Hello,

We sell garden lighting and pumps, and our customers want to run them to a daily pattern without an app or a display. We need an outdoor mechanical timer socket. It plugs into a wall socket, the load plugs into it, and it switches the load on and off in half-hour steps over 24 hours. We expect to sell 200,000 a year.

It is for 230 V, 50 Hz and 16 A (3,500 W), with a Type F plug and socket: pins 4.8 x 19 mm at 19 mm centres, earth contacts 32 mm apart, socket 17.5 mm deep. A pin must stand 54 N, in or out. The socket needs child protection.

The user sets the pattern with a fingernail, under 5 N a step, and the time of day to within 20 minutes. Switching should fall within 5 minutes of the dial's marks, and the clock must not drift against the mains. There must be an "always on" setting that leaves the pattern alone.

It lives outdoors in sun and rain and must reach IP44. Any covers must shut by themselves. It also has to seat fully in lidded wall sockets. The tightest has a 64 mm wide lid with side skirts 6 mm deep, hinged 28 mm above the socket's centre and 1 mm behind its rim, and opening to 105 degrees.

Please stay within 75 mm wide, 135 mm tall and 110 mm deep including the pins, and under 250 g, since it hangs from the wall socket.

Regards

The designer's answer:

**What the brief asks of the layout**

Three things compete for the front: a Type F socket, a 24-hour dial and the covers that keep rain off both. The socket's rim is 42.2 mm across and the dial's plinth 46.4 mm. Side by side they need 88.6 mm, more than the 75 mm allowed. A ring dial round the socket would fit, but a plugged-in load holds the flap up, so the dial would stand in the rain while it works. I put the socket above the dial, each under its own lid, in a case 64 x 121 mm.

The plug sits straight behind the socket. Behind the dial it would be 60.5 mm off, and a 54 N pull on the load's plug would lever the wall socket with 3.3 N m. On one axis the pull goes straight through, and one metal strip can earth both ends.

**Getting under a wall socket's lid**

The open lid rises at 15 degrees from its hinge. Just in front of the rim its skirts hang about 22 mm above the socket's centre, while my case reaches 32 mm. Lowering the whole top would leave no room for the flap's own hinge, 28 mm above the centre. Instead the plug stands on a neck 44 mm across and 12 mm long, and the top of the rear shell slopes at 15 degrees from 14 mm behind the front face. The case's rounded corners then pass the skirts by about 1.2 mm, an estimate to be tried on samples.

**Forty-eight segments that the switch cannot reset**

Half-hour steps mean 48 segments, each 7.5 degrees. A segment slides 2.5 mm in a carrier, and its leg stands out behind when pushed in. If the legs pressed the switch along their own sliding direction, its spring would work against the detents. So the legs push a lever's nose sideways, toward the dial's axis. The 1 N switch puts 1 x 21/15 = 1.4 N on a leg, across its travel.

The lever turns 1.4 mm at the nose into 2.0 mm at the plunger. The switch trips within 1.2 mm and bottoms after 2.2 mm. Play and flexing take about 0.3 mm. An upright pad in the dial well, 0.08 mm behind the leg, stops the dial's own play from taking more.

The nose has a 1.2 mm flat to bridge the 1.1 mm gap between neighbouring legs. A 1.0 mm leg plus the flat is 2.2 mm, at 14 minutes per mm 31 minutes. The flanks bring one segment to an estimated 34 to 37 minutes of "on".

"Always on" uses the same lever. A slider in the right-hand wall travels 4 mm and pushes the lever's heel 1.55 mm; full plunger travel needs 2 x 16/21 = 1.52 mm. Its knob lies in a finger dish and stays within the 64 mm width.

**From 375 rpm to one turn a day**

A synchronous motor follows the mains, so the clock cannot drift against it. At 375 rpm it turns 540,000 times a day. The train is 25/9 x (48/8)^6 x 50/12 = 540,000, with seven compound gears of module 0.4 on two axles. Doing the six equal steps in five would need 69-tooth wheels, 28 mm across, and the gearbox would run into a tab of the switch beside it.

For setting, a slipping clutch would turn both ways, but its grip would have to stay above the dial's drag and below the teeth's strength for years. I use three sprung pawls in a 96-tooth ratchet: positive drive, and clicks of 15 minutes. The price is that the dial turns clockwise only. Forced backward, the pawls lock on the gears and can strip them; an arrow on the cap shows the way, but stops no hand. This stays open: the ratchet's locking faces must be sloped to slip before a gear tooth breaks.

Motor and a 22 kilohm resistor lie in series ahead of the switch, so the clock runs while the load is off. With a shorted coil the resistor takes 230²/22,000 = 2.4 W. That is above its 2 W rating, so it is a flameproof type. It would still stay hot for as long as the timer is plugged in, so before release a thermal cut-off against its body, not yet drawn, must be added to break the motor's circuit. Tests must show that it trips then, but not in hot sun with a sound coil.

**Keeping rain out with weak springs**

The lids hang from their upper edges on 2 mm stainless pins, with two torsion springs each. An estimated 6 N mm holds a lid shut, about 0.1 N at its lower edge. That cannot squeeze a seal, so each lid carries a tube that surrounds a raised rim; at the socket they overlap by 3.5 mm, at the dial by 1.0 mm, except near the hinge, where the tube is cut short to swing clear of the segments.

Water that enters the socket's holes runs down a gutter past switch and motor to a baffled drain, 8 x 4 mm, at the bottom. The lowest live tab is 14 mm above the floor. IP44 also shuts out a 1.0 mm wire, which this drain lets in. Before release it must be changed to stop the wire and still keep water clear of that tab, which has to be tested. The model still has the open drain. The shells lap by 2 mm at the seam. The only soft seal is a 1.5 mm sponge ring on the neck. The plug is 18.5 mm long for a 17.5 mm socket, which leaves 1.0 mm for the ring and squeezes it by a third.

**Current path and earth**

Pins are nickel-plated brass, each with a square collar that a keeper holds down. Clips and earth strap are phosphor bronze, 0.6 mm thick. The strap lies in a walled channel, 4.85 mm from either pin's shank. A contact block holds clips and strap and carries the shutter, whose two 45 degree ramps need both pins to slide it aside; a single pin tips it.

**Materials and processes at 200,000 a year**

- Shells and flap are flame-retardant, UV-stabilised polycarbonate, injection moulded with draft; the shells part at the seam. The dial cover is clear polycarbonate from a polished tool.
- Segments, gears, carrier, lever and slider are acetal, for sliding and for sprung fingers. At 9.6 million a year the segment has a flat profile that suits a many-cavity mould.
- Gears and gearbox lid need precision moulds. The output gear's journal has only 0.08 mm of play, to keep the last mesh closed.
- Clips and strap come from progressive dies, pins from cold heading, springs from a coiler.
- Motor, 16 A microswitch, resistor, thermal cut-off, screws and axles are bought.

**Order of assembly**

1. Build the gearbox. Load the segments into their carrier and stake on the hour ring.
2. Put drive wheel, dial and cap on the front shell's post, and screw the cap from behind.
3. Wire pins, clips, switch and gearbox on the bench. Place pins, keepers, strap, clips, block and shutter in the rear shell, then gearbox, switch, slider and lever.
4. With the slider at "always on", so that the nose clears the legs, close the shells and drive four screws. Stick on the sponge ring.
5. Load the springs into the lids and press in the hinge pins.

**Check against the brief**

- Size: met, 64 x 121 x 98 mm with lids and pins, within 75 x 135 x 110 mm.
- Mass: about 205 g, an estimate below 250 g, to be weighed.
- Plug and socket sizes: met, pins 4.8 x 19 mm at 19 mm centres, earth contacts 32 mm apart, socket 17.5 mm deep.
- 16 A: switch rated for it; heating to be tested.
- 54 N on a pin: the pull outward is met by calculation, with about 3.6 MPa under the collar (54 N on 15 mm²), where polycarbonate yields at about 60 MPa; the push inward, through the keeper, to be tested.
- Half-hour steps and no drift: met, with 48 segments and a train equal to the motor's 540,000 turns a day.
- Setting the time: missed as drawn. The hour ring has no figures to tell its hours apart; they must be printed between its two rows of marks. The steps are fine enough: at worst a 15-minute click and about 2 minutes of gear backlash, against 20.
- Switching within 5 minutes: missed as drawn. The hour ring's marks stand at the segments' middles, 15 minutes from their edges, and must be turned half a step, 3.75 degrees. From the edges, switching is estimated at 3 minutes early on and 3 minutes late off; to be tested. Between two neighbouring legs the plunger travel may dip to about 1.3 mm, close to the 1.2 mm trip point. This is the tightest spot in the switching: its tolerances must be added up, and the nose's flat widened if they reach the trip point.
- Fingernail force: about 2 N by calculation, and an estimated 4 N for a segment that has to wedge the lever's nose aside; to be tested.
- Always on: met, 1.55 x 21/16 = 2.0 mm at the plunger, 1.7 mm after play, against 1.2 mm to trip.
- Lids shut by themselves: not shown yet. The 6 N mm is sensitive to the springs' leg angle, and pin friction and the springs' set after full opening have to be worked out; to be tested.
- Child protection: to be tested.
- Sun: UV-stabilised grades for shells and lids; ageing, also of the slider's acetal knob, to be tested.
- IP44: missed with the open drain; once that is cured, to be tested, including a probe at the drain. It can hold only with the flap shut or an IP44 plug under it.
- Lidded wall socket: fits by about 1.2 mm; to be tested.
- Output gear: at ordinary moulding scatter some journals would bind, so precision tools for this gear and for the lid it runs in are a condition.

design.py (build123d, millimetres) builds the pieces and their assembly, and ends with product, the parts list, where each made piece names the folder of its shop programs. Its other words: bodies: what moves as one, the first standing still; joins: how the copies of a body hold; joints: a tree, each at 0 in the pose drawn; holds_by: the pair that keeps a setting, or hand, or load; stops: copies that meet at the end of a range; couples: gears, screws, belts and cables; followers: pushed along until they touch; springs: their two ends; cables: drawn only; order: each copy with the way it comes from, and how far; show: about six seconds of the product at work; stands: false if it is held, hung or bolted down; mounted: what a wall, door or bench holds; limbs: a latch, tab or flap that bends as part of its piece; yearly: how many are made in a year; spec: the ratings, loads, sizes and flows of such a product. Part 1 of 2:

FILE: design.py
"""Outdoor plug-in 24-hour timer, Type F, 230 V 16 A, IP44.

Pieces are drawn lying on their backs: x to the right, y up the front, z out of the front face.
"""
from math import acos, cos, degrees, pi, radians, sin, tan

from build123d import *


DRAFT, RIB_DRAFT = 1, 0.6
CUT = Mode.SUBTRACT
FROM_BASE = (Align.CENTER, Align.CENTER, Align.MIN)
ORIGIN = [(0, 0)]

# Case; its front face is z = 0
WIDTH, HEIGHT, CORNER, EDGE = 64, 121, 6, 1
SEAM, EAVES, BACK, ROOF = -11, -14, -37, 15  # from the eaves the top slopes to the rear by that angle, under a wall socket's open lid
WALL, FACE, LIP, LIP_HEIGHT = 2.4, 2, 1.05, 2
SCREW_X, SCREW_ROWS, SCREW_SEAT, BOSS_D, PILOT = 21.5, (10.5, 105), SEAM - 2, 6.2, 7
DRAIN_WIDTH, DRAIN_DEPTH, BAFFLE_Y, GUTTER_AT, GUTTER_LENGTH, GUTTER_FALL = 8, 4, 7.7, (-7.5, 62.8), 36, 10
INSIDE = BACK + WALL
SCREWS = [(x, y) for x in (-SCREW_X, SCREW_X) for y in SCREW_ROWS]

# Lids: the hinge's height, and from it the length, the knuckle's half width and the shoulders beside the ears
FLAP_Y, FLAP_LENGTH, FLAP_KNUCKLE, FLAP_SHOULDER = 117, 54.2, 25, 5.3
COVER_Y, COVER_LENGTH, COVER_KNUCKLE, COVER_SHOULDER = 56.5, 56.4, 28.7, 4.8
LID_WIDTH, FLAP_CORNER, COVER_CORNER, COVER_WALL, WINDOW_R = 63.7, 2, 5.3, 1.3, 24
LID_TOP, HINGE_Z, FLAP_WALL, WINDOW_RIM, WINDOW_CROWN = 10, 6, 1.6, 10.7, 11.6
FLAP_OPENING, COVER_OPENING, SKIRT_RISE = 105, 95, 0.35
KNUCKLE_R, CHEEK, POCKET, POCKET_WALL, EAR_GAP = 4, 1.2, 7.4, 2.4, 0.3
PIN_D, PIN_LENGTH = 2, 62
PIN_KNURL, PIN_CHAMFER, EAR_HOLE, EAR_CORE_X = 2, 0.2, 1.98, 27.9
WIRE, COIL_R, COILS, COIL_PITCH, LID_LEG = 0.5, 1.5, 8.75, 0.75, 3.3
SHELL_LEG, HOOK, HOOK_R, PRELOAD = 5.6, 2, 1, 35

# Socket to CEE 7/3 and plug to CEE 7/4, on one axis
SOCKET_Y, POLE_X, EARTH_Y = 89, 9.5, 16
WELL_D, WELL_DEPTH, POLE_HOLE, GUIDE_X, GUIDE_GAP, GUIDE_BEVEL = 39, 17.5, 5.5, 16.5, 5.5, (1, 1.4)
RIM_D, RIM_TOP, TUBE_END = 42.2, 7, 3.5
PLUG_D, PLUG_FLATS, PLUG_GUIDE, PLUG_LENGTH, PLUG_WALL = 36.8, 32.3, 3.8, 18.5, 1.8
NECK_D, NECK, GASKET, GASKET_D, GASKET_BORE = 44, 12, 1.5, 43.4, 37
POLE_D, POLE_LENGTH, POLE_TIP, POLE_ROOT = 4.8, 19, 2, 6
SQUARE, SQUARE_R, SQUARE_THICK, BARREL_D, BARREL_BORE, BARREL, BARREL_DEPTH = 6, 0.8, 2, 3.4, 1.9, 6, 5
CHANNEL_X, CHANNEL_TOP, KEEPER_HEAD = 4.3, -28, 1.5
WELL_FLOOR = RIM_TOP - WELL_DEPTH
WELL_UNDER = WELL_FLOOR - 1.5
SHOULDER = BACK - NECK
PLUG_FACE = SHOULDER - PLUG_LENGTH
PLUG_FLOOR, NECK_FLOOR, SQUARE_TOP = PLUG_FACE + 2, SHOULDER + WALL, PLUG_FACE + POLE_ROOT + SQUARE_THICK
POLES = [(x, SOCKET_Y) for x in (-POLE_X, POLE_X)]

# Earth strap and socket clips, each with the centre line (y, z) of one half
STRIP, STRAP_WIDTH, STRAP_R, STRAP_HOLE = 0.6, 4.5, 1.8, 2
STRAP_LINE = [(EARTH_Y - STRIP / 2, PLUG_FLOOR + STRIP / 2), (EARTH_Y - STRIP / 2, CHANNEL_TOP + 1), (17.3, -11.5), (14.7, 0), (17.2, 3)]
CLIP_WIDTH, CLIP_R, CLIP_NECK, CLIP_TAIL, JAW_GAP, JAW_Z = 6.6, 1.8, 3.2, 6, 3.6, -22.3
CLIP_LINE = [(4.1, INSIDE + STRIP / 2), (2, JAW_Z), (3.3, -20.4)]
CLIP_FROM, TAIL_FROM, CLIP_TO, PEG_X, PEG_HOLE = 4.6, 14, 25.6, 16.5, 2.4
TAG_X, TAG_WIDTH, TAG_EYE, TAG_EYE_DOWN = 22.5, 5, (3.2, 2), 2.3
TAG_LINE = [(5.7, INSIDE + STRIP / 2), (5.7, INSIDE + 7.5)]
TAG_EYE_Z = TAG_LINE[1][1] - TAG_EYE_DOWN

# Contact block and shutter, about the socket's axis
DECK_UNDER, DECK_TOP, DECK = -20, -18.8, 13.2
SHUTTER_WIDTH, SHUTTER_UNDER, SHUTTER_FROM, SHUTTER_TO, SHUTTER_NOSE = 25.6, -17.9, -3.2, 2.9, 5
SHUTTER_TRAVEL, SHUTTER_RAMP, WING_FROM, ROCK = 5.8, 45, -2.5, 0.9
SPRING_D, SPRING_WIRE, SPRING_COILS, SPRING_LENGTH, SPRING_FREE, SPRING_Z = 3.6, 0.3, 10, 12.7, 15.5, -14.1

# Dial
DIAL_Y, SEGMENTS, SEGMENT_R, SEGMENT_GAP, RING_R, CAP_R = 28.5, 48, 22.7, 0.2, 15.65, 8.35
TICK_ROWS = [(14.5, 1.2, 0.9), (9.1, 1.4, 0.5)]  # radius, length of a dash, diameter of a dot
TICK_WIDTH, TICK_DEPTH, EMBOSS = 0.4, 0.5, 0.4
POINTER, POINTER_R, ARROW_R, ARROW_TIP, ARROW_HEAD, ARROW_TAIL = 40, 4.1, 5.4, 103, 133, 280
DIAL_FACE, RING_UNDER, HEAD_INNER, HEAD_OUTER = 8.6, 7.1, 5.8, 3.6
STEP_R, RING_PEGS, RING_PEG_R, RING_PEG_D, STAKE_D, STAKE, NAIL_R, NAIL_Z = 7, 3, 11.5, 2, 3.6, 0.9, 21.3, 2.5
DIAL, PITCH = (0, DIAL_Y), 360 / SEGMENTS

# Under the dial: the well with its post, the segments' legs and detents, the ratchet
PLINTH_R, PLINTH_TOP, PIT_R, PIT_FLOOR, PIT_UNDER = 23.2, 1.5, 21.5, -6.3, -7.8
POST_D, POST_TOP, STEM_D, CAP_SEAT, CAP_SCREW = 8, 5, 4.6, 2.2, 0.4
CARRIER_R, CARRIER_TOP, CARRIER_WEB, CARRIER_UNDER = 19.5, 1.8, 0.3, -3.2
LEG_IN, LEG_OUT, LEG_END, LEG_THICK, LEG_CHAMFER, LUG_THICK, TRAVEL = 16.2, 18.4, -5.9, 1, (1.8, 1.3), 0.8, 2.5
PAD_R, PAD_TOP, SKIRT_END = 18.48, -5.2, 3.6
FINGER_R, FINGER, RIDGE_R, RIDGE_Z = 20, 0.8, 19.85, -2.3
RATCHET_TEETH, RATCHET_TIP, RATCHET_ROOT = 96, 13.9, 14.4
PAWLS, PAWL_R, PAWL_THICK, PAWL_ARC, PAWL_TOP, SLEEVE_D = 3, 12.8, 1.6, 56, -0.9, 10.6
DRIVE_UNDER, DRIVE_TOP = PIT_FLOOR + 0.1, CARRIER_UNDER - 0.2

# Motor and precision-moulded gears; 25/9 x (48/8)^6 x 50/12 = 540,000, from 375 rpm to one turn a day
MOTOR_RPM, MOTOR_D, MOTOR_HEIGHT = 375, 20, 9.5
TERMINAL_X, TERMINAL_Y, TERMINAL_Z, RESISTOR_REACH = 14.5, 2.5, -29, 10.5
MODULE, SHIFT, BACKLASH, PRESSURE_ANGLE = 0.4, 0.5, 0.08, 20
MOTOR_TEETH, FIRST_TEETH, PINION_TEETH, WHEEL_TEETH, OUTPUT_TEETH, DRIVE_TEETH = 9, 25, 8, 48, 12, 50
GEARS, GEAR_FACE, GEAR_STEP, GEAR_BORE, JOURNAL_D, COLLAR_D, AXLE_D, AXLE_LENGTH = 7, 1.5, 2, 1.05, 6, 9, 1, 16
GEAR_HUB_R, RECESS_R, GATE_R, GATE_SINK, RUNNING_PLAY, AXLE_GRIP = 1.35, 3.45, 2.6, 0.4, 0.08, 0.05
BOX_R, BOX_UNDER, BOX_FLOOR, BOX_TOP, BOX_PEG_Y, AXLE_FOOT = 11.7, -24.9, -23.5, -9.2, 19, -24.4
AXLE_TOP = AXLE_FOOT + AXLE_LENGTH
AXLE_A = (-MODULE * (OUTPUT_TEETH + DRIVE_TEETH) / 2, DIAL_Y)
AXLE_B = (AXLE_A[0], DIAL_Y + MODULE * (PINION_TEETH + WHEEL_TEETH) / 2)
MOTOR = (AXLE_A[0], DIAL_Y + MODULE * (MOTOR_TEETH + FIRST_TEETH) / 2)
RESISTOR = (MOTOR[0] + TERMINAL_X + RESISTOR_REACH - 0.8, MOTOR[1] + TERMINAL_Y + 0.7, TERMINAL_Z)
BOX_MIDDLE = (AXLE_A[0], (AXLE_A[1] + AXLE_B[1]) / 2)
BOX_LUGS = [(AXLE_A[0], BOX_MIDDLE[1] + y) for y in (-BOX_PEG_Y, BOX_PEG_Y)]
GEAR_SPOTS = [(*(AXLE_B if k % 2 else AXLE_A), BOX_FLOOR + 0.3 + k * GEAR_STEP) for k in range(GEARS)]

# V3 microswitch, from its upper left corner, with holes at 22.2 x 10.3
SWITCH_X, SWITCH_Y, SWITCH_TOP, SWITCH_SIZE = 3.8, 55.4, -10, (15.9, 27.9, 10.4)
PLUNGER_HEIGHT, PLUNGER_TRAVEL, TAB_WIDTH = 2.8, 2, 4.75  # play and flexing take 0.3 of the travel; it trips within 1.2 and bottoms after 2.2
SWITCH_HOLES = [(SWITCH_X + 2.8, SWITCH_Y - 2.8), (SWITCH_X + 13.1, SWITCH_Y - 25)]
SWITCH_PIPS = [(SWITCH_X + 4, SWITCH_Y - y) for y in (9.5, 23.5)]
SWITCH_Z, SWITCH_UNDER = SWITCH_TOP - SWITCH_SIZE[2] / 2, SWITCH_TOP - SWITCH_SIZE[2]
PLUNGER = (SWITCH_X + SWITCH_SIZE[0] + PLUNGER_HEIGHT - PLUNGER_TRAVEL, SWITCH_Y - 4.9)
COM_TAB, NO_TAB = (SWITCH_X - 3.2, SWITCH_Y - 23.5), (SWITCH_X + 4.3, SWITCH_Y - 37)

# Follower lever and override slider
PIVOT, HEEL, HUB_UNDER, LEVER_UNDER, LEVER_TOP, ARM_X = (24.5, 29.5), (24.6, 45.5), -23, -17, -8, 22
NOSE_TOP, NOSE_FLAT, NOSE_DEPTH, NOSE_LAG, NOSE_RISE, NOSE_FALL, PEG_D, PEG_LENGTH = -3.7, 1.2, 2.7, 0.3, 35, 12, 3, 4
LEVER_SWING = degrees(PLUNGER_TRAVEL / (PLUNGER[1] - PIVOT[1]))
SLIDER_X, SLIDER_Y, SLIDER_Z, SLIDER_UNDER, SLIDER_LENGTH, SLIDER_THICK = 26.8, 48, -15, -22, 22, 1.4
SLIDER_TRAVEL, SLIDER_LIFT, BACKING_ROWS = 4, 1.55, (40, 56.5)
KNOB, KNOB_UNDER, KNOB_RIB_PITCH, DISH_X, DISH_LENGTH = 8, -19, 3, 30, 24
FORK_X, FORK_HEIGHT, PRONG, PRONG_THICK, DETENT_R, CLIMB = 22.3, 5, 19.5, 1.15, 2.9, 2.4
SLIDER_MIDDLE = SLIDER_Y + SLIDER_TRAVEL / 2
DETENT = (FORK_X, SLIDER_Y + SLIDER_LENGTH / 2 + PRONG + CLIMB)


def polar(r, angle):
    return r * cos(radians(angle)), r * sin(radians(angle))


def drafted(plan, z0, z1, mode=Mode.ADD, draft=RIB_DRAFT):
    """Extrudes a sketch from z0 to z1, up or down, narrowing by the draft."""
    solid = extrude(plan.sketch, abs(z1 - z0), dir=(0, 0, 1), taper=draft, mode=Mode.PRIVATE)
    add(Pos(0, 0, z0) * (solid if z1 > z0 else solid.mirror(Plane.XY)), mode=mode)


def post(spots, d, z0, z1, mode=Mode.ADD, draft=RIB_DRAFT):
    """Round bosses or cored holes, d across at z0."""
    with BuildSketch() as plan, Locations(*spots):
        Circle(d / 2)
    drafted(plan, z0, z1, mode, draft)


def rib(spots, size, z0, z1, mode=Mode.ADD, draft=RIB_DRAFT, r=0, angle=0):
    """Rectangular ribs or pockets, of that size at z0."""
    with BuildSketch() as plan, Locations(*spots):
        RectangleRounded(*size, r, rotation=angle) if r else Rectangle(*size, rotation=angle)
    drafted(plan, z0, z1, mode, draft)


def case_outline(inset, z0, z1, mode=Mode.ADD, draft=DRAFT):
    rib([(0, HEIGHT / 2)], (WIDTH - 2 * inset, HEIGHT - 2 * inset), z0, z1, mode, draft, CORNER - inset)


def rear_section(inset, z):
    """The rear shell at depth z: drafted at the sides and below, sloping on top"""
    lean = (SEAM - z) * tan(radians(DRAFT))
    fall = lean + max(EAVES - z, 0) * tan(radians(ROOF))
    with BuildSketch(Plane.XY.offset(z)) as plan, Locations((0, (HEIGHT + lean - fall) / 2)):
        RectangleRounded(WIDTH - 2 * (inset + lean), HEIGHT - 2 * inset - lean - fall, CORNER - inset)
    return plan.sketch


def pillar(spots, shoulder, top):
    """A peg on the rear wall, with crossed ribs up to the shoulder that carries a part."""
    post(spots, 3.3, INSIDE, top)
    for angle in (45, -45):
        rib(spots, (6, 1.4), INSIDE, shoulder, angle=angle)


def earth_channel(mode):
    rib([(0, SOCKET_Y)], (STRAP_WIDTH + 1.1, 2 * EARTH_Y + 0.6), CHANNEL_TOP, PLUG_FLOOR, mode)


def rim_notches(mode):
    """The knob's notch, and the drain at the lowest point of the case"""
    rib([(WIDTH / 2, SLIDER_MIDDLE)], (8, KNOB + SLIDER_TRAVEL + 0.16), SEAM + LIP_HEIGHT, KNOB_UNDER - 0.1, mode)
    rib(ORIGIN, (DRAIN_WIDTH, 6), SEAM + LIP_HEIGHT, SEAM - DRAIN_DEPTH, mode)


def spur(teeth, shift, angle=90):
    """Involute teeth; a pinion has a tooth at that angle, a wheel a gap. Pinion tips are cut back."""
    pitch = MODULE * teeth / 2
    base, root, tip = pitch * cos(radians(PRESSURE_ANGLE)), pitch + MODULE * (shift - 1.25), pitch + MODULE * min(1 + shift, 1.3)
    start = max(base, root)

    def involute(r):
        return tan(acos(base / r)) - acos(base / r)

    def flank(r, side):
        thick = MODULE * (pi / 2 + 2 * shift * tan(radians(PRESSURE_ANGLE))) - BACKLASH / 2
        return polar(r, side * degrees(thick / 2 / pitch + involute(pitch) - involute(max(r, base))))

    with BuildLine() as tooth:
        for side in (-1, 1):
            ThreePointArc(*(flank(r, side) for r in (start, (start + tip) / 2, tip)))
            if root < base:
                Line(flank(root, side), flank(base, side))
        Line(flank(tip, -1), flank(tip, 1))
        Line(flank(root, 1), Vector(flank(root, -1)).rotate(Axis.Z, 360 / teeth))
    with BuildSketch() as plan:
        make_face([Rot(0, 0, angle + (k + (shift < 0) / 2) * 360 / teeth) * e for k in range(teeth) for e in tooth.edges()])
    return plan


def make_front_shell():
    hinges = [(FLAP_Y, FLAP_KNUCKLE, 1.5, 3.7), (COVER_Y, COVER_KNUCKLE, 2, 2)]  # with the ears' lower and upper radii
    with BuildPart() as shell:
        case_outline(0, SEAM, LID_TOP + 1)
        # four hinge ears stand up from the face
        with BuildSketch(Plane.YZ) as ears:
            for y, _, lower, upper in hinges:
                with Locations((y, 0)):
                    ear = Trapezoid(2 * KNUCKLE_R - 0.2, LID_TOP, 90 - DRAFT, align=(Align.CENTER, Align.MIN))
                corners = ear.vertices().group_by(Axis.Y)[-1].sort_by(Axis.X)
                fillet(ears.vertices().sort_by_distance(corners[0])[0], lower)
                fillet(ears.vertices().sort_by_distance(corners[1])[0], upper)
            with Locations((HEIGHT / 2, 0)):
                Rectangle(HEIGHT + 10, -SEAM + 1, align=(Align.CENTER, Align.MAX))
        extrude(amount=WIDTH, both=True, mode=Mode.INTERSECT)
        for y, knuckle, _, _ in hinges:
            rib([(0, y)], (2 * (knuckle + EAR_GAP), 12), LID_TOP, 0, CUT)
        fillet([e for e in shell.edges() if e.center().Z > 1 and abs(e.center().X) > (FLAP_KNUCKLE if e.center().Y > SOCKET_Y else COVER_KNUCKLE) + 1], EDGE / 2)
        for (y, knuckle, _, _), opening in zip(hinges, (FLAP_OPENING, COVER_OPENING)):
            # a rib for the springs' legs, and a rain dam that stops the open lid
            rib([(0, y - COIL_R - WIRE / 2 - 0.6)], (2 * knuckle - 2, 1.2), 0, 1.8, draft=0)
            rib([(0, y + KNUCKLE_R * cos(radians(opening)) - 0.96)], (2 * (knuckle - CHEEK - POCKET - POCKET_WALL - 0.6), 2), 0, HINGE_Z - PIN_D / 2 - 0.2)
            with Locations((0, y, HINGE_Z)):
                Cylinder(EAR_HOLE / 2, WIDTH, rotation=(0, 90, 0), mode=CUT)
        # inside, lapped rim, cored top ears, screw bosses
        case_outline(WALL, SEAM, -FACE, CUT)
        case_outline(LIP, SEAM, SEAM + LIP_HEIGHT + 0.2, CUT, 0)
        post([(x, FLAP_Y - 1) for x in (-EAR_CORE_X, EAR_CORE_X)], 2.6, -FACE, HINGE_Z - 2.6, CUT)
        post(SCREWS, BOSS_D, -FACE, SEAM + 0.6)
        post(SCREWS, BOSS_D - 0.2, SEAM + 0.6, SEAM, draft=30)
        post(SCREWS, 2.5, SEAM, -FACE, CUT)
        # socket well, CEE 7/3: rim, guides bevelled for a flat CEE 7/16 plug, pin holes, funnelled slots for the earth springs, drain notch
        socket = [(0, SOCKET_Y)]
        post(socket, RIM_D, 0, RIM_TOP)
        post(socket, RIM_D, -FACE, WELL_UNDER)
        post(socket, WELL_D + 0.3, RIM_TOP, WELL_FLOOR, CUT)
        with BuildSketch() as guide:
            with Locations((GUIDE_X, GUIDE_GAP / 2)):
                Polygon((0, GUIDE_BEVEL[1]), (GUIDE_BEVEL[0], 0), (3.4, 0), (3.4, 2.4), (0, 2.4), align=None)
            mirror(about=Plane.XZ)
            mirror(about=Plane.YZ)
        with BuildSketch() as guides, Locations(*socket):
            add(guide.sketch)
        drafted(guides, WELL_FLOOR, RIM_TOP - 2)
        post(POLES, POLE_HOLE, WELL_FLOOR, WELL_UNDER, CUT, 0)
        slots, slot = [(0, SOCKET_Y + y) for y in (-EARTH_Y, EARTH_Y)], (STRAP_WIDTH + 0.4, 3.5)
        rib(slots, slot, WELL_FLOOR, WELL_UNDER, CUT, 0)
        rib(slots, [side + 2 for side in slot], WELL_UNDER, SEAM, CUT, 45)
        rib([(0, SOCKET_Y - RIM_D / 2 + 1)], (3, 4), RIM_TOP, RIM_TOP - 2, CUT)
        # dial well with its plinth, keyed post and openings for pinion and lever
        post([DIAL], 2 * PLINTH_R, 0, PLINTH_TOP)
        post([DIAL], 2 * PLINTH_R, -FACE, PIT_UNDER)
        rib([(PIVOT[0] - 0.5, PIVOT[1])], (4.6, 3.4), -FACE, PIT_UNDER)
        rib([(SWITCH_HOLES[0][0], SWITCH_HOLES[0][1] - 0.6)], (3.4, 4.8), -FACE, PIT_UNDER)
        post([DIAL], 2 * PIT_R, PLINTH_TOP, PIT_FLOOR, CUT)
        post([DIAL], POST_D, PIT_FLOOR, POST_TOP)
        post([DIAL], 5.2, PIT_UNDER, CAP_SCREW, CUT)
        post([DIAL], 2.4, CAP_SCREW, CAP_SEAT, CUT, 0)
        post([DIAL], STEM_D + 0.2, POST_TOP, CAP_SEAT, CUT, 0)
        rib([(0, DIAL_Y + 3.2)], (1.3, 3), POST_TOP, CAP_SEAT, CUT, 0)
        post([AXLE_A], COLLAR_D + 0.06, PIT_FLOOR, PIT_UNDER, CUT, 0)
        rib([Vector(DIAL) + polar(LEG_IN - 0.9, POINTER + 1.5)], (5.6, 5.8), PIT_FLOOR, PIT_UNDER, CUT, 0, 0.5, POINTER)
        # an upright pad with a lead-in backs the leg that the lever feels, so that the dial's play costs no travel
        pad = [Vector(DIAL) + polar(PAD_R + 1.8, POINTER)]
        rib(pad, (3.6, 7.6), PIT_FLOOR, PAD_TOP, draft=0, angle=POINTER)
        rib(pad, (3.6, 7.6), PAD_TOP, PAD_TOP + 0.55, draft=40, angle=POINTER)
        # a baffle over the drain keeps splashes and probes from the live parts
        rib([(0, BAFFLE_Y)], (2 * DRAIN_WIDTH, 1.6), PIT_UNDER, SEAM - DRAIN_DEPTH - 6)
        # pointed pegs place lever and switch from the dial's own shell; pips keep the switch down
        for spots, top in (([PIVOT], LEVER_TOP), (SWITCH_HOLES, SWITCH_TOP)):
            post(spots, PEG_D, PIT_UNDER, top - PEG_LENGTH + 1, draft=0)
            post(spots, PEG_D, top - PEG_LENGTH + 1, top - PEG_LENGTH, draft=25)
        post(SWITCH_PIPS, 2.5, PIT_UNDER, SWITCH_TOP)
        # ribs keep the slider down and back it against a push; a tongue shuts the knob's notch down to the seam
        backing = [(SLIDER_X - 0.95, y) for y in BACKING_ROWS]
        rib([(SLIDER_X + 1, y) for y in BACKING_ROWS], (4.4, 1.4), -FACE, SEAM + LIP_HEIGHT + 0.1)
        rib(backing, (1.8, 7), -FACE, SEAM)
        rib(backing, (1.6, 6.8), SEAM, SEAM - 1, draft=20)
        rib([(SLIDER_X + SLIDER_THICK + 1.65, SLIDER_MIDDLE)], (3, KNOB + SLIDER_TRAVEL), -FACE, SEAM)
    return shell.part

def make_rear_shell():
    socket, pegs = [(0, SOCKET_Y)], [(-PEG_X, SOCKET_Y), (PEG_X, SOCKET_Y)]
    with BuildPart() as shell:
        loft([rear_section(0, z) for z in (SEAM, EAVES, BACK)], ruled=True)
        fillet(shell.edges().group_by(Axis.Z)[0], 3)
        case_outline(LIP + 0.1, SEAM, SEAM + LIP_HEIGHT, draft=0)
        case_outline(WALL, SEAM, SEAM + LIP_HEIGHT, CUT, 0)
        with BuildPart(mode=CUT) as room:
            loft([rear_section(WALL, z) for z in (SEAM, EAVES, INSIDE)], ruled=True)
            fillet(room.edges().group_by(Axis.Z)[0], 1)
        # a hollow neck holds the case off a wall socket's hinge; its shoulder carries the gasket
        post(socket, NECK_D, BACK, SHOULDER)
        post(socket, NECK_D - 2 * WALL, INSIDE, NECK_FLOOR, CUT)
        # plug body, CEE 7/4: flats with guide ribs, two wiring wells, and between them a walled channel whose ends bare the earth strap
        with BuildSketch() as plug, Locations(*socket):
            Circle(PLUG_D / 2)
            Rectangle(PLUG_FLATS, PLUG_D + 1, mode=Mode.INTERSECT)
        drafted(plug, SHOULDER, PLUG_FACE)
        rib([(x * (PLUG_D / 2 - 1.6), SOCKET_Y) for x in (-1, 1)], (3.2, PLUG_GUIDE), SHOULDER, PLUG_FACE)
        with BuildSketch() as wells, Locations(*socket):
            Circle(PLUG_D / 2 - PLUG_WALL)
            Rectangle(PLUG_FLATS - 2 * PLUG_WALL, PLUG_D, mode=Mode.INTERSECT)
            Rectangle(2 * CHANNEL_X, PLUG_D, mode=CUT)
        drafted(wells, NECK_FLOOR, PLUG_FLOOR, CUT)
        rib(socket, (2 * CHANNEL_X, 2 * EARTH_Y + 3.5), NECK_FLOOR, CHANNEL_TOP)
        earth_channel(CUT)
        rib([(0, SOCKET_Y + y * (EARTH_Y + 2)) for y in (-1, 1)], (STRAP_WIDTH + 0.5, 5), PLUG_FACE, SHOULDER, CUT)
        # each pin is pressed into a boss, with its square between two cheeks
        post(POLES, 7.2, PLUG_FLOOR, PLUG_FACE + POLE_ROOT)
        rib(POLES, (1.4, 28), PLUG_FLOOR, PLUG_FACE + POLE_ROOT - 1)
        rib([(x, SOCKET_Y + y * (SQUARE / 2 + 0.8)) for x, _ in POLES for y in (-1, 1)], (11, 1.6), PLUG_FLOOR, SQUARE_TOP - 0.1)
        post(POLES, POLE_D + 0.08, PLUG_FACE + POLE_ROOT, PLUG_FACE, CUT)
        # seats and pegs for the clips
        rib([(x * (PLUG_FLATS / 2 - PLUG_WALL + 3), SOCKET_Y) for x in (-1, 1)], (6, 3), NECK_FLOOR, INSIDE)
        post(pegs, PEG_HOLE - 0.1, INSIDE, INSIDE + 3, draft=0)
        # screw wells; their sleeves take the front shell's bosses, and guide it before any fine fit meets
        post(SCREWS, 9.6, INSIDE, SEAM + PILOT)
        post(SCREWS, 6.6, BACK, SCREW_SEAT, CUT)
        post(SCREWS, 3.2, SCREW_SEAT, SEAM, CUT, 0)
        post(SCREWS, BOSS_D + 0.1, SEAM + PILOT, SEAM, CUT)
        post(SCREWS, BOSS_D + 0.7, SEAM + PILOT, SEAM + PILOT - 0.6, CUT, 30)
        # pillars for gearbox, switch and lever, and a forked post for the resistor's outer lead
        pillar(BOX_LUGS, BOX_UNDER, BOX_UNDER + 5)
        pillar(SWITCH_HOLES, SWITCH_UNDER, SWITCH_UNDER + PEG_LENGTH)
        pillar([PIVOT], HUB_UNDER - 0.1, HUB_UNDER + 6)
        lead = [(RESISTOR[0] + RESISTOR_REACH - 2.7, RESISTOR[1])]
        rib(lead, (1.6, 4), INSIDE, TERMINAL_Z + 2.5)
        rib(lead, (2, 1), TERMINAL_Z + 2.5, TERMINAL_Z - 0.4, CUT, 0)
        # a gutter leads what drips from the socket to the left wall, past switch and motor
        rib([GUTTER_AT], (GUTTER_LENGTH, 2), INSIDE, SEAM + 5, angle=GUTTER_FALL)
        # a stepped finger dish; the slider runs in a groove behind it, whose lower end drains down the wall
        under_fork = SLIDER_Z - FORK_HEIGHT / 2 - 0.3
        rib([(SLIDER_X + 1.1, SLIDER_MIDDLE)], (6, DISH_LENGTH), INSIDE, under_fork, r=1.5)
        rib([(DISH_X - 0.7, SLIDER_MIDDLE)], (2.6, DISH_LENGTH - 2), under_fork, SEAM + LIP_HEIGHT)
        rib([(SLIDER_X + SLIDER_THICK / 2, SLIDER_MIDDLE)], (SLIDER_THICK + 0.3, SLIDER_LENGTH + SLIDER_TRAVEL + 1), SEAM + LIP_HEIGHT, SLIDER_UNDER - 0.1, CUT)
        rib([(DISH_X + 5.75, SLIDER_MIDDLE)], (12, DISH_LENGTH - 1), BACK, SEAM, CUT, r=5)
        rib([(SLIDER_X + 5.3, SLIDER_MIDDLE)], (10, DISH_LENGTH - 4.5), BACK, SLIDER_UNDER - 2, CUT, r=3)
        rim_notches(CUT)
        # the slider's detent: a pointed post whose corners stand just past mid-travel, so that the fork still presses at "always on"
        side, top = DETENT_R / cos(radians(45)), SLIDER_Z + FORK_HEIGHT / 2
        rib([DETENT], [side + 2 * (SLIDER_Z - INSIDE) * tan(radians(RIB_DRAFT))] * 2, INSIDE, top, angle=45)
        rib([DETENT], [side - FORK_HEIGHT * tan(radians(RIB_DRAFT))] * 2, top, top + 1.2, draft=35, angle=45)
    return shell.part


def make_plug_gasket():
    """Self-adhesive sponge on the neck's shoulder; a wall socket's rim squeezes it by a third."""
    with BuildPart() as gasket:
        with BuildSketch():
            Circle(GASKET_D / 2)
            Circle(GASKET_BORE / 2, mode=CUT)
        extrude(amount=GASKET)
    return gasket.part


def make_lid(length, knuckle, shoulder, wall, corner):
    """A skirted lid hanging from the hinge axis at y = 0, with a spring pocket at each end of its knuckle."""
    under, spring_x = HINGE_Z - KNUCKLE_R, knuckle - CHEEK - POCKET / 2
    with BuildPart() as lid:
        with BuildSketch() as plan:
            with Locations((0, -shoulder)):
                Rectangle(LID_WIDTH, length - shoulder, align=(Align.CENTER, Align.MAX))
            fillet(plan.vertices().group_by(Axis.Y)[0], corner)
            fillet(plan.vertices().group_by(Axis.Y)[-1], EDGE + 0.25)
        drafted(plan, 0, LID_TOP, draft=DRAFT)
        fillet(lid.edges().group_by(Axis.Z)[-1], EDGE)
        # the rounded knuckle
        with BuildPart():
            rib([(0, -2)], (2 * knuckle, 14), under, LID_TOP)
            with BuildSketch(Plane.YZ), Locations((0, HINGE_Z)):
                Circle(KNUCKLE_R)
                Rectangle(10, 2 * KNUCKLE_R, align=(Align.MAX, Align.CENTER))
            extrude(amount=knuckle, both=True, mode=Mode.INTERSECT)
        with BuildSketch() as hollow:
            offset(plan.sketch, -wall)
        drafted(hollow, 0, LID_TOP - wall, CUT, DRAFT)
        rib([(0, -shoulder)], (2 * knuckle + 0.2, 2 * wall + 1), 0, under, CUT, 0)
        skirt_relief(length, wall, CUT)
        # two spring pockets, and the channel for the pin between them
        with BuildPart(mode=CUT):
            rib([(-spring_x, 0), (spring_x, 0)], (POCKET, 2 * shoulder), 0, LID_TOP)
            rib([(0, -2)], (2 * (spring_x - POCKET / 2 - POCKET_WALL), 14), 0, LID_TOP)
            with BuildSketch(Plane.YZ), Locations((0, HINGE_Z)):
                Circle(KNUCKLE_R - wall)
                Rectangle(10, 2 * (KNUCKLE_R - wall), align=(Align.MAX, Align.CENTER))
                Rectangle(20, HINGE_Z, align=(Align.CENTER, Align.MAX))
            extrude(amount=knuckle, both=True, mode=Mode.INTERSECT)
        extrude(lid_holes(), knuckle + 1, both=True, mode=CUT)
    return lid.part


def skirt_relief(length, wall, mode):
    """The skirt's edge rises toward the hinge, so that the lid lands on its lower edge whatever its play on the pin"""
    with BuildSketch(Plane.YZ) as wedge:
        Polygon((2 * wall - length, 0), (0, 0), (0, SKIRT_RISE), align=None)
    extrude(wedge.sketch, LID_WIDTH, both=True, mode=mode)


def lid_holes():
    """The bore for the hinge pin, and the eye for the spring's hook"""
    with BuildSketch(Plane.YZ) as holes:
        with Locations((0, HINGE_Z)):
            Circle(PIN_D / 2 + 0.1)
        with Locations((-LID_LEG + 0.1, HINGE_Z - COIL_R - WIRE / 2)):
            Rectangle(1.3, 1.1, align=(Align.CENTER, Align.MIN))
    return holes.sketch


def make_socket_flap():
    centre = [(0, SOCKET_Y - FLAP_Y)]
    with BuildPart() as flap:
        add(make_lid(FLAP_LENGTH, FLAP_KNUCKLE, FLAP_SHOULDER, FLAP_WALL, FLAP_CORNER))
        # splash tube round the socket's rim
        post(centre, RIM_D + 3.8, LID_TOP - FLAP_WALL, TUBE_END)
        post(centre, RIM_D + 1.4, TUBE_END, LID_TOP - FLAP_WALL, CUT)
    return flap.part


def make_dial_cover():
    outer = WINDOW_R + COVER_WALL
    with BuildPart() as cover:
        add(make_lid(COVER_LENGTH, COVER_KNUCKLE, COVER_SHOULDER, COVER_WALL, COVER_CORNER))
        post([(0, DIAL_Y - COVER_Y)], 2 * WINDOW_R + 1, 0, LID_TOP, CUT, 0)
        # domed window on a splash tube
        with BuildPart():
            with BuildSketch(Plane.XZ.offset(COVER_Y - DIAL_Y)) as section:
                with BuildLine():
                    top = TangentArc((0, WINDOW_CROWN), (outer - 0.1, WINDOW_RIM), tangent=(1, 0))
                    below = TangentArc((0, WINDOW_CROWN - COVER_WALL), (WINDOW_R - 0.1, WINDOW_RIM - COVER_WALL), tangent=(1, 0))
                    Polyline(top @ 1, (outer - 0.05, WINDOW_RIM - COVER_WALL), (outer - 0.15, 0.5), (WINDOW_R, 0.5), below @ 1)
                    Line(top @ 0, below @ 0)
                make_face()
                fillet(section.vertices().sort_by_distance(top @ 1)[0], 0.6)
            revolve(axis=Axis((0, DIAL_Y - COVER_Y, 0), (0, 0, 1)))
            # the tube is shorter near the hinge, to swing clear of the segments
            rib([(0, -4)], (2 * outer, 16), 0, TUBE_END, CUT, 0)
    return cover.part


def make_hinge_pin():
    with BuildPart() as pin:
        Cylinder(PIN_D / 2, PIN_LENGTH)
        chamfer(pin.edges().filter_by(GeomType.CIRCLE), PIN_CHAMFER)
    return pin.part


def make_lid_spring(hand):
    """About the x axis: a leg back to the shell's rib, the coils, and a hooked leg down into the lid. hand: 1 right, -1 left."""
    end = -hand * COILS * COIL_PITCH
    with BuildPart() as spring:
        with BuildLine() as path:
            Line((0, -COIL_R, -SHELL_LEG), (0, -COIL_R, 0))
            add(Plane((0, 0, 0), (0, -1, 0), (-hand, 0, 0)) * Edge.make_helix(COIL_PITCH, COILS * COIL_PITCH, COIL_R, lefthand=hand < 0))
            FilletPolyline((end, 0, -COIL_R), (end, -LID_LEG, -COIL_R), (end - hand * HOOK, -LID_LEG, -COIL_R), radius=HOOK_R)
        with BuildSketch(Plane.XY.offset(-SHELL_LEG)), Locations((0, -COIL_R)):
            Circle(WIRE / 2)
        sweep(path=path.wire(), is_frenet=True)
    return spring.part


def make_segment():
    """Along +x from the dial's axis, pushed in. Lug, leg, finger and the ledge for a fingernail"""
    inner, bump, tip = RING_R + 0.15, RIDGE_Z - TRAVEL / 2, CARRIER_R + 0.1
    with BuildPart() as segment:
        with BuildSketch(Plane.XZ) as side:
            Polygon((inner, CARRIER_TOP), (NAIL_R, CARRIER_TOP), (NAIL_R, NAIL_Z), (SEGMENT_R, NAIL_Z), (SEGMENT_R, HEAD_OUTER), (inner, HEAD_INNER), align=None)
            fillet(side.vertices().group_by(Axis.X)[-1].sort_by(Axis.Y)[-1], 0.6)
            Polygon((FINGER_R, CARRIER_TOP), (FINGER_R, bump + 0.9), (tip, bump + 0.4), (tip, bump - 0.4), (FINGER_R, bump - 0.9),
                    (FINGER_R + FINGER, bump - 0.9), (FINGER_R + FINGER, CARRIER_TOP), align=None)
        extrude(amount=2, both=True)
        with BuildSketch(Plane.XY.offset(LEG_END)) as wedge:
            half = SEGMENT_R * tan(pi / SEGMENTS) - SEGMENT_GAP / 2
            Polygon((SEGMENT_GAP / 2 / tan(pi / SEGMENTS), 0), (SEGMENT_R + 0.01, -half), (SEGMENT_R + 0.01, half), align=None)
            chamfer(wedge.vertices().group_by(Axis.X)[-1], 0.25)
        extrude(amount=HEAD_INNER - LEG_END, mode=Mode.INTERSECT)
        with BuildSketch(Plane.XZ):
            Polygon((LEG_IN, CARRIER_TOP), (LEG_IN, LEG_END + LEG_CHAMFER[1]), (LEG_IN + LEG_CHAMFER[0], LEG_END),
                    (LEG_OUT, LEG_END), (LEG_OUT, CARRIER_TOP), align=None)
        extrude(amount=LEG_THICK / 2, both=True)
        with Locations((inner, 0, RING_UNDER - TRAVEL)):
            Box(1.2, LUG_THICK, 1.5, align=(Align.MAX, Align.CENTER, Align.MAX))
        # the lug is pointed, to find its slot in the hour ring
        chamfer([e for e in segment.edges().filter_by(Axis.X) if e.center().X < inner and e.center().Z > RING_UNDER - TRAVEL - 0.1], 0.25)
    return segment.part


def make_segment_carrier():
    with BuildPart() as carrier:
        with BuildSketch(Plane.XZ):
            bore, hub = SLEEVE_D / 2 + 0.1, PAWL_TOP + 0.1
            Polygon((bore, CARRIER_TOP), (bore, hub), (bore + 1.3, hub), (bore + 1.3, CARRIER_WEB), (RATCHET_TIP - 1, CARRIER_WEB),
                    (RATCHET_TIP - 1, CARRIER_UNDER), (CARRIER_R, CARRIER_UNDER), (RIDGE_R, RIDGE_Z - 0.45), (RIDGE_R, RIDGE_Z + 0.45),
                    (CARRIER_R, RIDGE_Z + 0.9), (CARRIER_R - 0.05, CARRIER_TOP), align=None)
        revolve(axis=Axis.Z)
        with BuildSketch(Plane.XY.offset(CARRIER_UNDER)):
            Polygon(*(polar(r, k * 360 / RATCHET_TEETH + a) for k in range(RATCHET_TEETH) for r, a in ((RATCHET_TIP, 0), (RATCHET_ROOT, 0))), align=None)
            Circle(bore + 1.4, mode=CUT)
        extrude(amount=CARRIER_WEB - CARRIER_UNDER, mode=CUT)
        with BuildSketch() as slots, PolarLocations((LEG_IN + LEG_OUT) / 2 - 0.08, SEGMENTS):
            Rectangle(LEG_OUT - LEG_IN + 0.3, LEG_THICK + 0.2)
        drafted(slots, CARRIER_TOP, CARRIER_UNDER, CUT)
        post(PolarLocations(RING_PEG_R, RING_PEGS).locations, RING_PEG_D + 0.12, CARRIER_TOP, CARRIER_WEB, CUT, 0)
    return carrier.part


def make_hour_ring(staked=True):
    """As moulded, the pegs end in long cones of their heads' volume."""
    with BuildPart() as ring:
        with BuildSketch(Plane.XZ):
            bore, step = CAP_R + 0.15, RING_UNDER - 0.1
            Polygon((bore, DIAL_FACE), (bore, step), (STEP_R, step), (STEP_R, step - 1.2), (bore + 1.2, step - 1.2), (bore + 1.2, RING_UNDER),
                    (RING_R - 1.1, RING_UNDER), (RING_R - 1.06, SKIRT_END), (RING_R - 0.05, SKIRT_END), (RING_R, DIAL_FACE), align=None)
        revolve(axis=Axis.Z)
        # the segments' lugs run between the pointed teeth of the skirt
        with BuildPart(mode=Mode.PRIVATE) as slot:
            with BuildSketch(Plane.YZ):
                end, throat, mouth = (LUG_THICK / 2 + play for play in (0.05, 0.08, 0.25))
                Polygon((-mouth, SKIRT_END), (mouth, SKIRT_END), (throat, SKIRT_END + 0.3), (end, RING_UNDER), (-end, RING_UNDER), (-throat, SKIRT_END + 0.3), align=None)
            extrude(amount=1, both=True)
        with PolarLocations(RING_R - 0.5, SEGMENTS):
            add(slot.part, mode=CUT)
        # a dot for each hour, a dash for each half hour
        with BuildSketch(Plane.XY.offset(DIAL_FACE)):
            for r, dash, dot in TICK_ROWS:
                with PolarLocations(r, SEGMENTS // 2):
                    Rectangle(dash, TICK_WIDTH)
                with PolarLocations(r, SEGMENTS // 2, PITCH):
                    Circle(dot / 2)
        extrude(amount=-TICK_DEPTH, mode=CUT)
        # legs with pegs, heat-staked under the carrier's web
        legs = PolarLocations(RING_PEG_R, RING_PEGS).locations
        post(legs, 2.8, RING_UNDER, CARRIER_TOP)
        post(legs, RING_PEG_D, CARRIER_TOP, CARRIER_WEB, draft=0)
        if staked:
            post(legs, STAKE_D, CARRIER_WEB, CARRIER_WEB - STAKE, draft=0)
        else:
            post(legs, RING_PEG_D, CARRIER_WEB, CARRIER_WEB - 4, draft=4.3)
    return ring.part


def make_pointer_cap():
    with BuildPart() as cap:
        post(ORIGIN, 2 * CAP_R, RING_UNDER, DIAL_FACE, draft=0)
        fillet(cap.edges().group_by(Axis.Z)[-1], 0.3)
        # the pointer, and the arrow that shows which way to turn
        with BuildSketch(Plane.XY.offset(DIAL_FACE)):
            with BuildLine():
                CenterArc((0, 0), ARROW_R, ARROW_TAIL, ARROW_HEAD - 2 - ARROW_TAIL)
            trace(line_width=0.8)
            Polygon(polar(ARROW_R - 0.1, ARROW_TIP), polar(ARROW_R + 1, ARROW_HEAD), polar(ARROW_R - 0.8, ARROW_HEAD), align=None)
            with PolarLocations(POINTER_R, 1, POINTER):
                Polygon((0, -1.1), (3.5, 0), (0, 1.1), align=None)
        extrude(amount=EMBOSS)
        # keyed stem with the screw's pilot hole
        post(ORIGIN, STEM_D + 0.06, RING_UNDER, CAP_SEAT)
        rib([(0, 2.7)], (1.2, 1.8), RING_UNDER, CAP_SEAT)
        post(ORIGIN, 1.75, CAP_SEAT, RING_UNDER + 0.35, CUT, 0)
    return cap.part


def make_drive_wheel():
    tooth = 360 / RATCHET_TEETH
    with BuildPart() as wheel:
        drafted(spur(DRIVE_TEETH, -SHIFT, 180), DRIVE_UNDER, DRIVE_TOP, draft=0)
        post(ORIGIN, SLEEVE_D + 2.4, DRIVE_TOP, PAWL_TOP, draft=0)
        post(ORIGIN, SLEEVE_D, PAWL_TOP, CARRIER_TOP - 0.1, draft=0)
        with BuildSketch() as spokes, PolarLocations(0, PAWLS, PAWL_ARC):
            Rectangle(PAWL_R + 0.8, 2, align=(Align.MIN, Align.CENTER))
        drafted(spokes, DRIVE_TOP, PAWL_TOP, draft=0)
        # sprung pawls push the carrier clockwise, and click when a hand turns it on ahead; backward they lock on the gears
        with BuildSketch() as pawl:
            with BuildLine():
                CenterArc((0, 0), PAWL_R, 0.2, PAWL_ARC)
            trace(line_width=PAWL_THICK)
            Polygon(polar(PAWL_R, 0.2), polar(RATCHET_ROOT, 0.2), polar(RATCHET_TIP, tooth), polar(PAWL_R, 2 * tooth), align=None)
        with BuildSketch() as pawls, PolarLocations(0, PAWLS):
            add(pawl.sketch)
        drafted(pawls, CARRIER_UNDER, PAWL_TOP, draft=0)
        post(ORIGIN, POST_D + RUNNING_PLAY, DRIVE_UNDER, CARRIER_TOP, CUT)
    return wheel.part


def gate_recess():
    """A ring sunk in a wheel's back takes the gate's pip, and leaves a hub as the thrust face"""
    with BuildSketch() as ring:
        Circle(RECESS_R)
        Circle(GEAR_HUB_R, mode=CUT)
    drafted(ring, 0, GATE_SINK, CUT, 0)
    post([(GATE_R, 0)], 1, GATE_SINK, 0.1, draft=0)

def make_gear(teeth):
    """A wheel with a pinion on top, free on its axle."""
    height = 2 * GEAR_STEP - 0.1
    with BuildPart() as gear:
        drafted(spur(teeth, -SHIFT), 0, GEAR_FACE, draft=0)
        drafted(spur(PINION_TEETH, SHIFT), GEAR_FACE, height, draft=0)
        post(ORIGIN, GEAR_BORE, 0, height, CUT, 0)
        gate_recess()
    return gear.part


def make_output_gear():
    """Caps its axle, runs in the gearbox lid on a journal, and reaches into the dial well with its pinion."""
    levels = (BOX_TOP - 0.1, AXLE_TOP + 0.1, PIT_FLOOR - 0.4, NOSE_TOP)
    shoulder, axle_end, neck, top = (z - GEAR_SPOTS[-1][2] for z in levels)
    with BuildPart() as gear:
        drafted(spur(WHEEL_TEETH, -SHIFT), 0, GEAR_FACE, draft=0)
        post(ORIGIN, JOURNAL_D + 1.5, GEAR_FACE, shoulder, draft=0)
        post(ORIGIN, JOURNAL_D, shoulder, neck, draft=0)
        # the teeth's ends are chamfered, to slide into mesh
        with BuildPart():
            drafted(spur(OUTPUT_TEETH, SHIFT), neck, top, draft=0)
            post(ORIGIN, MODULE * (OUTPUT_TEETH + 1) + 2 * (top - neck), neck, top, Mode.INTERSECT, 45)
        post(ORIGIN, GEAR_BORE, 0, axle_end, CUT, 0)
        post(ORIGIN, 2.2, top, axle_end + 1, CUT)
        gate_recess()
    return gear.part


def gearbox_outline(r, z0, z1, mode=Mode.ADD, draft=RIB_DRAFT):
    with BuildSketch() as plan, Locations(BOX_MIDDLE):
        SlotCenterToCenter(AXLE_B[1] - AXLE_A[1], 2 * r, rotation=90)
    drafted(plan, z0, z1, mode, draft)


def make_gearbox_case():
    with BuildPart() as case:
        gearbox_outline(BOX_R, BOX_UNDER, BOX_TOP)
        post(BOX_LUGS, 5.8, BOX_UNDER, BOX_TOP)
        gearbox_outline(BOX_R - 1.3, BOX_TOP, BOX_FLOOR, CUT)
        post(BOX_LUGS, 3.3, BOX_UNDER, BOX_TOP - 3, CUT)
        post(BOX_LUGS, PEG_D, BOX_TOP, BOX_TOP - 3, CUT, 0)
        # the axles are pressed between three flats in blind seats, and capped above by output gear and lid
        for x, y, z in GEAR_SPOTS[:2]:
            post([(x, y)], 3, BOX_FLOOR, z - 0.1, draft=0)
            with BuildSketch() as seat, Locations((x, y)):
                Circle(AXLE_D / 2 + 0.1)
                RegularPolygon((AXLE_D - AXLE_GRIP) / 2, 3, major_radius=False, mode=Mode.INTERSECT)
            drafted(seat, AXLE_FOOT, z, CUT, 0)
        # the motor's seat, whose notch keys its terminal block; the rear wall keeps it in
        post([MOTOR], MOTOR_D + 2.6, BOX_UNDER, BOX_UNDER - 3, draft=0)
        post([MOTOR], MOTOR_D - 0.06, BOX_UNDER, BOX_UNDER - 3, CUT, 0)
        rib([(MOTOR[0] + MOTOR_D / 2, MOTOR[1])], (4, 8.2), BOX_UNDER, BOX_UNDER - 3, CUT, 0)
        post([MOTOR], 5.2, BOX_UNDER, BOX_FLOOR, CUT, 0)
    return case.part


def make_gearbox_lid():
    """Held by two tapered pegs until it is trapped under the dial well, in whose floor its collar sets the last mesh."""
    with BuildPart() as lid:
        gearbox_outline(BOX_R - 0.15, BOX_TOP, PIT_UNDER, draft=0)
        post(BOX_LUGS, 5.5, BOX_TOP, PIT_UNDER, draft=0)
        post(BOX_LUGS, PEG_D + 0.04, BOX_TOP, BOX_TOP - 2.8, draft=0.8)
        post([AXLE_A], COLLAR_D, PIT_UNDER, PIT_FLOOR - 0.1, draft=8)
        post([AXLE_A], JOURNAL_D + RUNNING_PLAY, BOX_TOP, PIT_FLOOR, CUT, 0)
        post([AXLE_B], AXLE_D + 0.02, BOX_TOP, AXLE_TOP + 0.1, CUT, 0)
        post([AXLE_B], AXLE_D + 0.6, BOX_TOP, BOX_TOP + 0.3, CUT, 45)
    return lid.part


def make_follower_lever():
    """Drawn pressed: the nose on the legs, the pad on the plunger, the heel toward the slider."""
    at_pointer = Location((*DIAL, 0), POINTER)
    nose_middle = Vector(DIAL) + polar(LEG_IN - 1.8, POINTER)
    tip, root = LEG_IN + 0.04, LEG_IN - NOSE_DEPTH
    ahead, behind = NOSE_FLAT / 2 - NOSE_LAG, -NOSE_FLAT / 2 - NOSE_LAG
    rise, fall = (edge + (tip - root) * tan(radians(angle)) for edge, angle in ((ahead, NOSE_RISE), (behind, -NOSE_FALL)))
    with BuildPart() as lever:
        with BuildSketch() as web:
            Polygon(PIVOT, (ARM_X, HEEL[1]), nose_middle, align=None)
            with Locations(nose_middle):
                Circle(2.9)
        drafted(web, LEVER_TOP, SWITCH_TOP + 0.3, draft=0)
        # a leg meets the long ramp whatever the play, the flat bridges two legs, and the steep flank drops off the last one at once
        with BuildSketch() as nose, Locations(at_pointer):
            Polygon((tip, ahead), (root, rise), (root - 0.5, rise), (root - 0.5, fall), (root, fall), (tip, behind), align=None)
        drafted(nose, LEVER_TOP, NOSE_TOP)
        post([PIVOT], 5.8, LEVER_TOP, HUB_UNDER)
        rib([(ARM_X, (PIVOT[1] + PLUNGER[1]) / 2)], (2.4, PLUNGER[1] - PIVOT[1]), LEVER_TOP, LEVER_UNDER)
        post([(PLUNGER[0] + 1.35, PLUNGER[1]), (HEEL[0] - 1.35, HEEL[1])], 2.8, LEVER_TOP, LEVER_UNDER)
        post([PIVOT], PEG_D + 0.18, HUB_UNDER, LEVER_TOP - PEG_LENGTH, CUT)
        post([PIVOT], PEG_D + 0.12, LEVER_TOP, LEVER_TOP - PEG_LENGTH, CUT, 0)
    return lever.part


def make_override_slider():
    """Drawn at "timed", about its knob; slid up, its ramp has pressed the lever for "always on" by mid-travel."""
    end, low, ramp = SLIDER_LENGTH / 2, HEEL[0] + SLIDER_LIFT, HEEL[1] - SLIDER_Y - SLIDER_TRAVEL / 2
    with BuildPart() as slider:
        # the plate overlaps the notch all round
        with BuildSketch() as plate, Locations((SLIDER_X, 0)):
            Rectangle(SLIDER_THICK, SLIDER_LENGTH, align=(Align.MIN, Align.CENTER))
        # the knob stands out of the dish with three ribs, the middle one lower
        with BuildSketch() as knob:
            with Locations((SLIDER_X + 1, 0)):
                Rectangle(DISH_X - SLIDER_X - 1, KNOB, align=(Align.MIN, Align.CENTER))
            for y, top in ((-KNOB_RIB_PITCH, WIDTH / 2), (0, DISH_X + 1), (KNOB_RIB_PITCH, WIDTH / 2)):
                Polygon((DISH_X, y - 1), (top, y - 0.6), (top, y + 0.6), (DISH_X, y + 1), align=None)
        for plan, z in ((plate, SLIDER_UNDER), (plate, SEAM + LIP_HEIGHT), (knob, KNOB_UNDER), (knob, SEAM - 0.1)):
            drafted(plan, SLIDER_Z, z)
        # the ramp, and a sprung fork whose two points ride over the detent and throw the slider to either end
        with BuildSketch(Plane.XY.offset(SLIDER_Z)) as fork:
            Polygon((SLIDER_X + 0.5, ramp - 3), (SLIDER_X + 0.5, ramp + 4), (low, ramp + 4), (low, ramp + SLIDER_LIFT), (HEEL[0], ramp), (HEEL[0], ramp - 3), align=None)
            with Locations((SLIDER_X + 0.5, end)):
                Rectangle(SLIDER_X + 0.5 - FORK_X + DETENT_R + PRONG_THICK, 2, align=(Align.MAX, Align.MAX))
            with BuildSketch(mode=Mode.PRIVATE) as prong:
                inner, outer = DETENT_R, DETENT_R + PRONG_THICK
                Polygon((inner, 0), (outer, 0), (outer, PRONG + 1.7), (inner, PRONG + 1.7), (inner - CLIMB, PRONG + 0.1), (inner - CLIMB, PRONG - 0.1), (inner, PRONG - 1.7), align=None)
                mirror(about=Plane.YZ)
            with Locations((FORK_X, end)):
                add(prong.sketch)
        extrude(fork.sketch, FORK_HEIGHT / 2, dir=(0, 0, 1), both=True)
    return slider.part


def make_contact_block():
    """About the socket's axis: pockets for the clips below the deck, the shutter's tray on top.

    Its keel holds the earth strap down and backs the plug's earth contacts.
    """
    poles, pegs, foot = [(-POLE_X, 0), (POLE_X, 0)], [(-PEG_X, 0), (PEG_X, 0)], INSIDE + STRIP
    tray, length = [(0, (SHUTTER_FROM + SPRING_LENGTH) / 2)], SPRING_LENGTH - SHUTTER_FROM
    with BuildPart() as block:
        rib(ORIGIN, (2 * PEG_X + 5.6, DECK), DECK_UNDER, DECK_TOP, draft=0, r=1)
        rib(tray, (SHUTTER_WIDTH + 3, length + 2.7), DECK_UNDER, DECK_TOP, draft=0)
        rib(poles, (CLIP_WIDTH + 3.6, 12.8), DECK_UNDER, foot, r=1)
        post(pegs, 5.2, DECK_UNDER, foot)
        rib(ORIGIN, (2.2, 2 * EARTH_Y - 1.1), DECK_UNDER, PLUG_FLOOR + STRIP, draft=0.55)
        chamfer(block.edges().group_by(Axis.Z)[0].filter_by(Axis.X), STRAP_R)
        rib(poles, (CLIP_WIDTH + 0.7, 9.9), foot, DECK_UNDER, CUT)
        post(pegs, PEG_HOLE + 0.05, foot, DECK_UNDER, CUT)
        # ribs beside each pin hold the sprung jaws apart
        spreaders = [(x + side * (CLIP_WIDTH / 2 + 0.15), 0) for x, _ in poles for side in (-1, 1)]
        rib(spreaders, (1.2, JAW_GAP + 0.08), DECK_UNDER, JAW_Z - 1.5)
        rib(tray, (SHUTTER_WIDTH + 3, length + 2.7), DECK_TOP, WELL_UNDER)
        rib(tray, (SHUTTER_WIDTH + 0.5, length + 0.1), WELL_UNDER, DECK_TOP, CUT)
        post(poles, POLE_HOLE, DECK_UNDER, DECK_TOP, CUT, 0)
        # the spring's seat stops the open shutter."""Two ramped wings over the pin holes, a runner to rock on, and the spring's pocket."""
    middle, length = [(0, (SHUTTER_FROM + SHUTTER_NOSE) / 2)], SHUTTER_NOSE - SHUTTER_FROM
    with BuildPart() as shutter:
        rib([(0, (WING_FROM + SHUTTER_TO) / 2)], (SHUTTER_WIDTH, SHUTTER_TO - WING_FROM), SHUTTER_UNDER, WELL_UNDER - ROCK)
        with BuildSketch(Plane.YZ), Locations(Location((WING_FROM, SHUTTER_UNDER + 0.5), SHUTTER_RAMP)):
            Rectangle(20, 6, align=(Align.CENTER, Align.MIN))
        extrude(amount=SHUTTER_WIDTH, both=True, mode=CUT)
        rib(middle, (SPRING_D + 3, length), SHUTTER_UNDER, WELL_UNDER - 0.3)
        rib(middle, (1.6, length), SHUTTER_UNDER, DECK_TOP)
        rib([(0, SHUTTER_NOSE)], (SPRING_D + 0.4, 2 * SHUTTER_NOSE + 0.06), WELL_UNDER, SPRING_Z - SPRING_D / 2 - 0.1, CUT)
    return shutter.part


def make_shutter_spring():
    with BuildPart() as spring:
        Cylinder(SPRING_D / 2, SPRING_LENGTH, align=FROM_BASE)
        Cylinder(SPRING_D / 2 - SPRING_WIRE, SPRING_LENGTH, align=FROM_BASE, mode=CUT)
    return spring.part


def bent_strip(half, radius, width, both=True):
    """A strip bent along a centre line in y and z, to both sides of y = 0 or to one."""
    start = [(-y, z) for y, z in half[::-1]] if both else [(0, half[0][1])]
    with BuildPart() as strip:
        with BuildSketch(Plane.YZ):
            with BuildLine():
                FilletPolyline(*start, *half, radius=radius + STRIP / 2)
            trace(line_width=STRIP)
        extrude(amount=width / 2, both=True)
    return strip.part


def make_earth_strap():
    """One strip is both side contacts of the plug and both earth springs of the socket."""
    with BuildPart() as strap:
        add(bent_strip(STRAP_LINE, STRAP_R, STRAP_WIDTH))
        post(ORIGIN, STRAP_HOLE, PLUG_FLOOR, PLUG_FLOOR + STRIP, CUT, 0)
    return strap.part
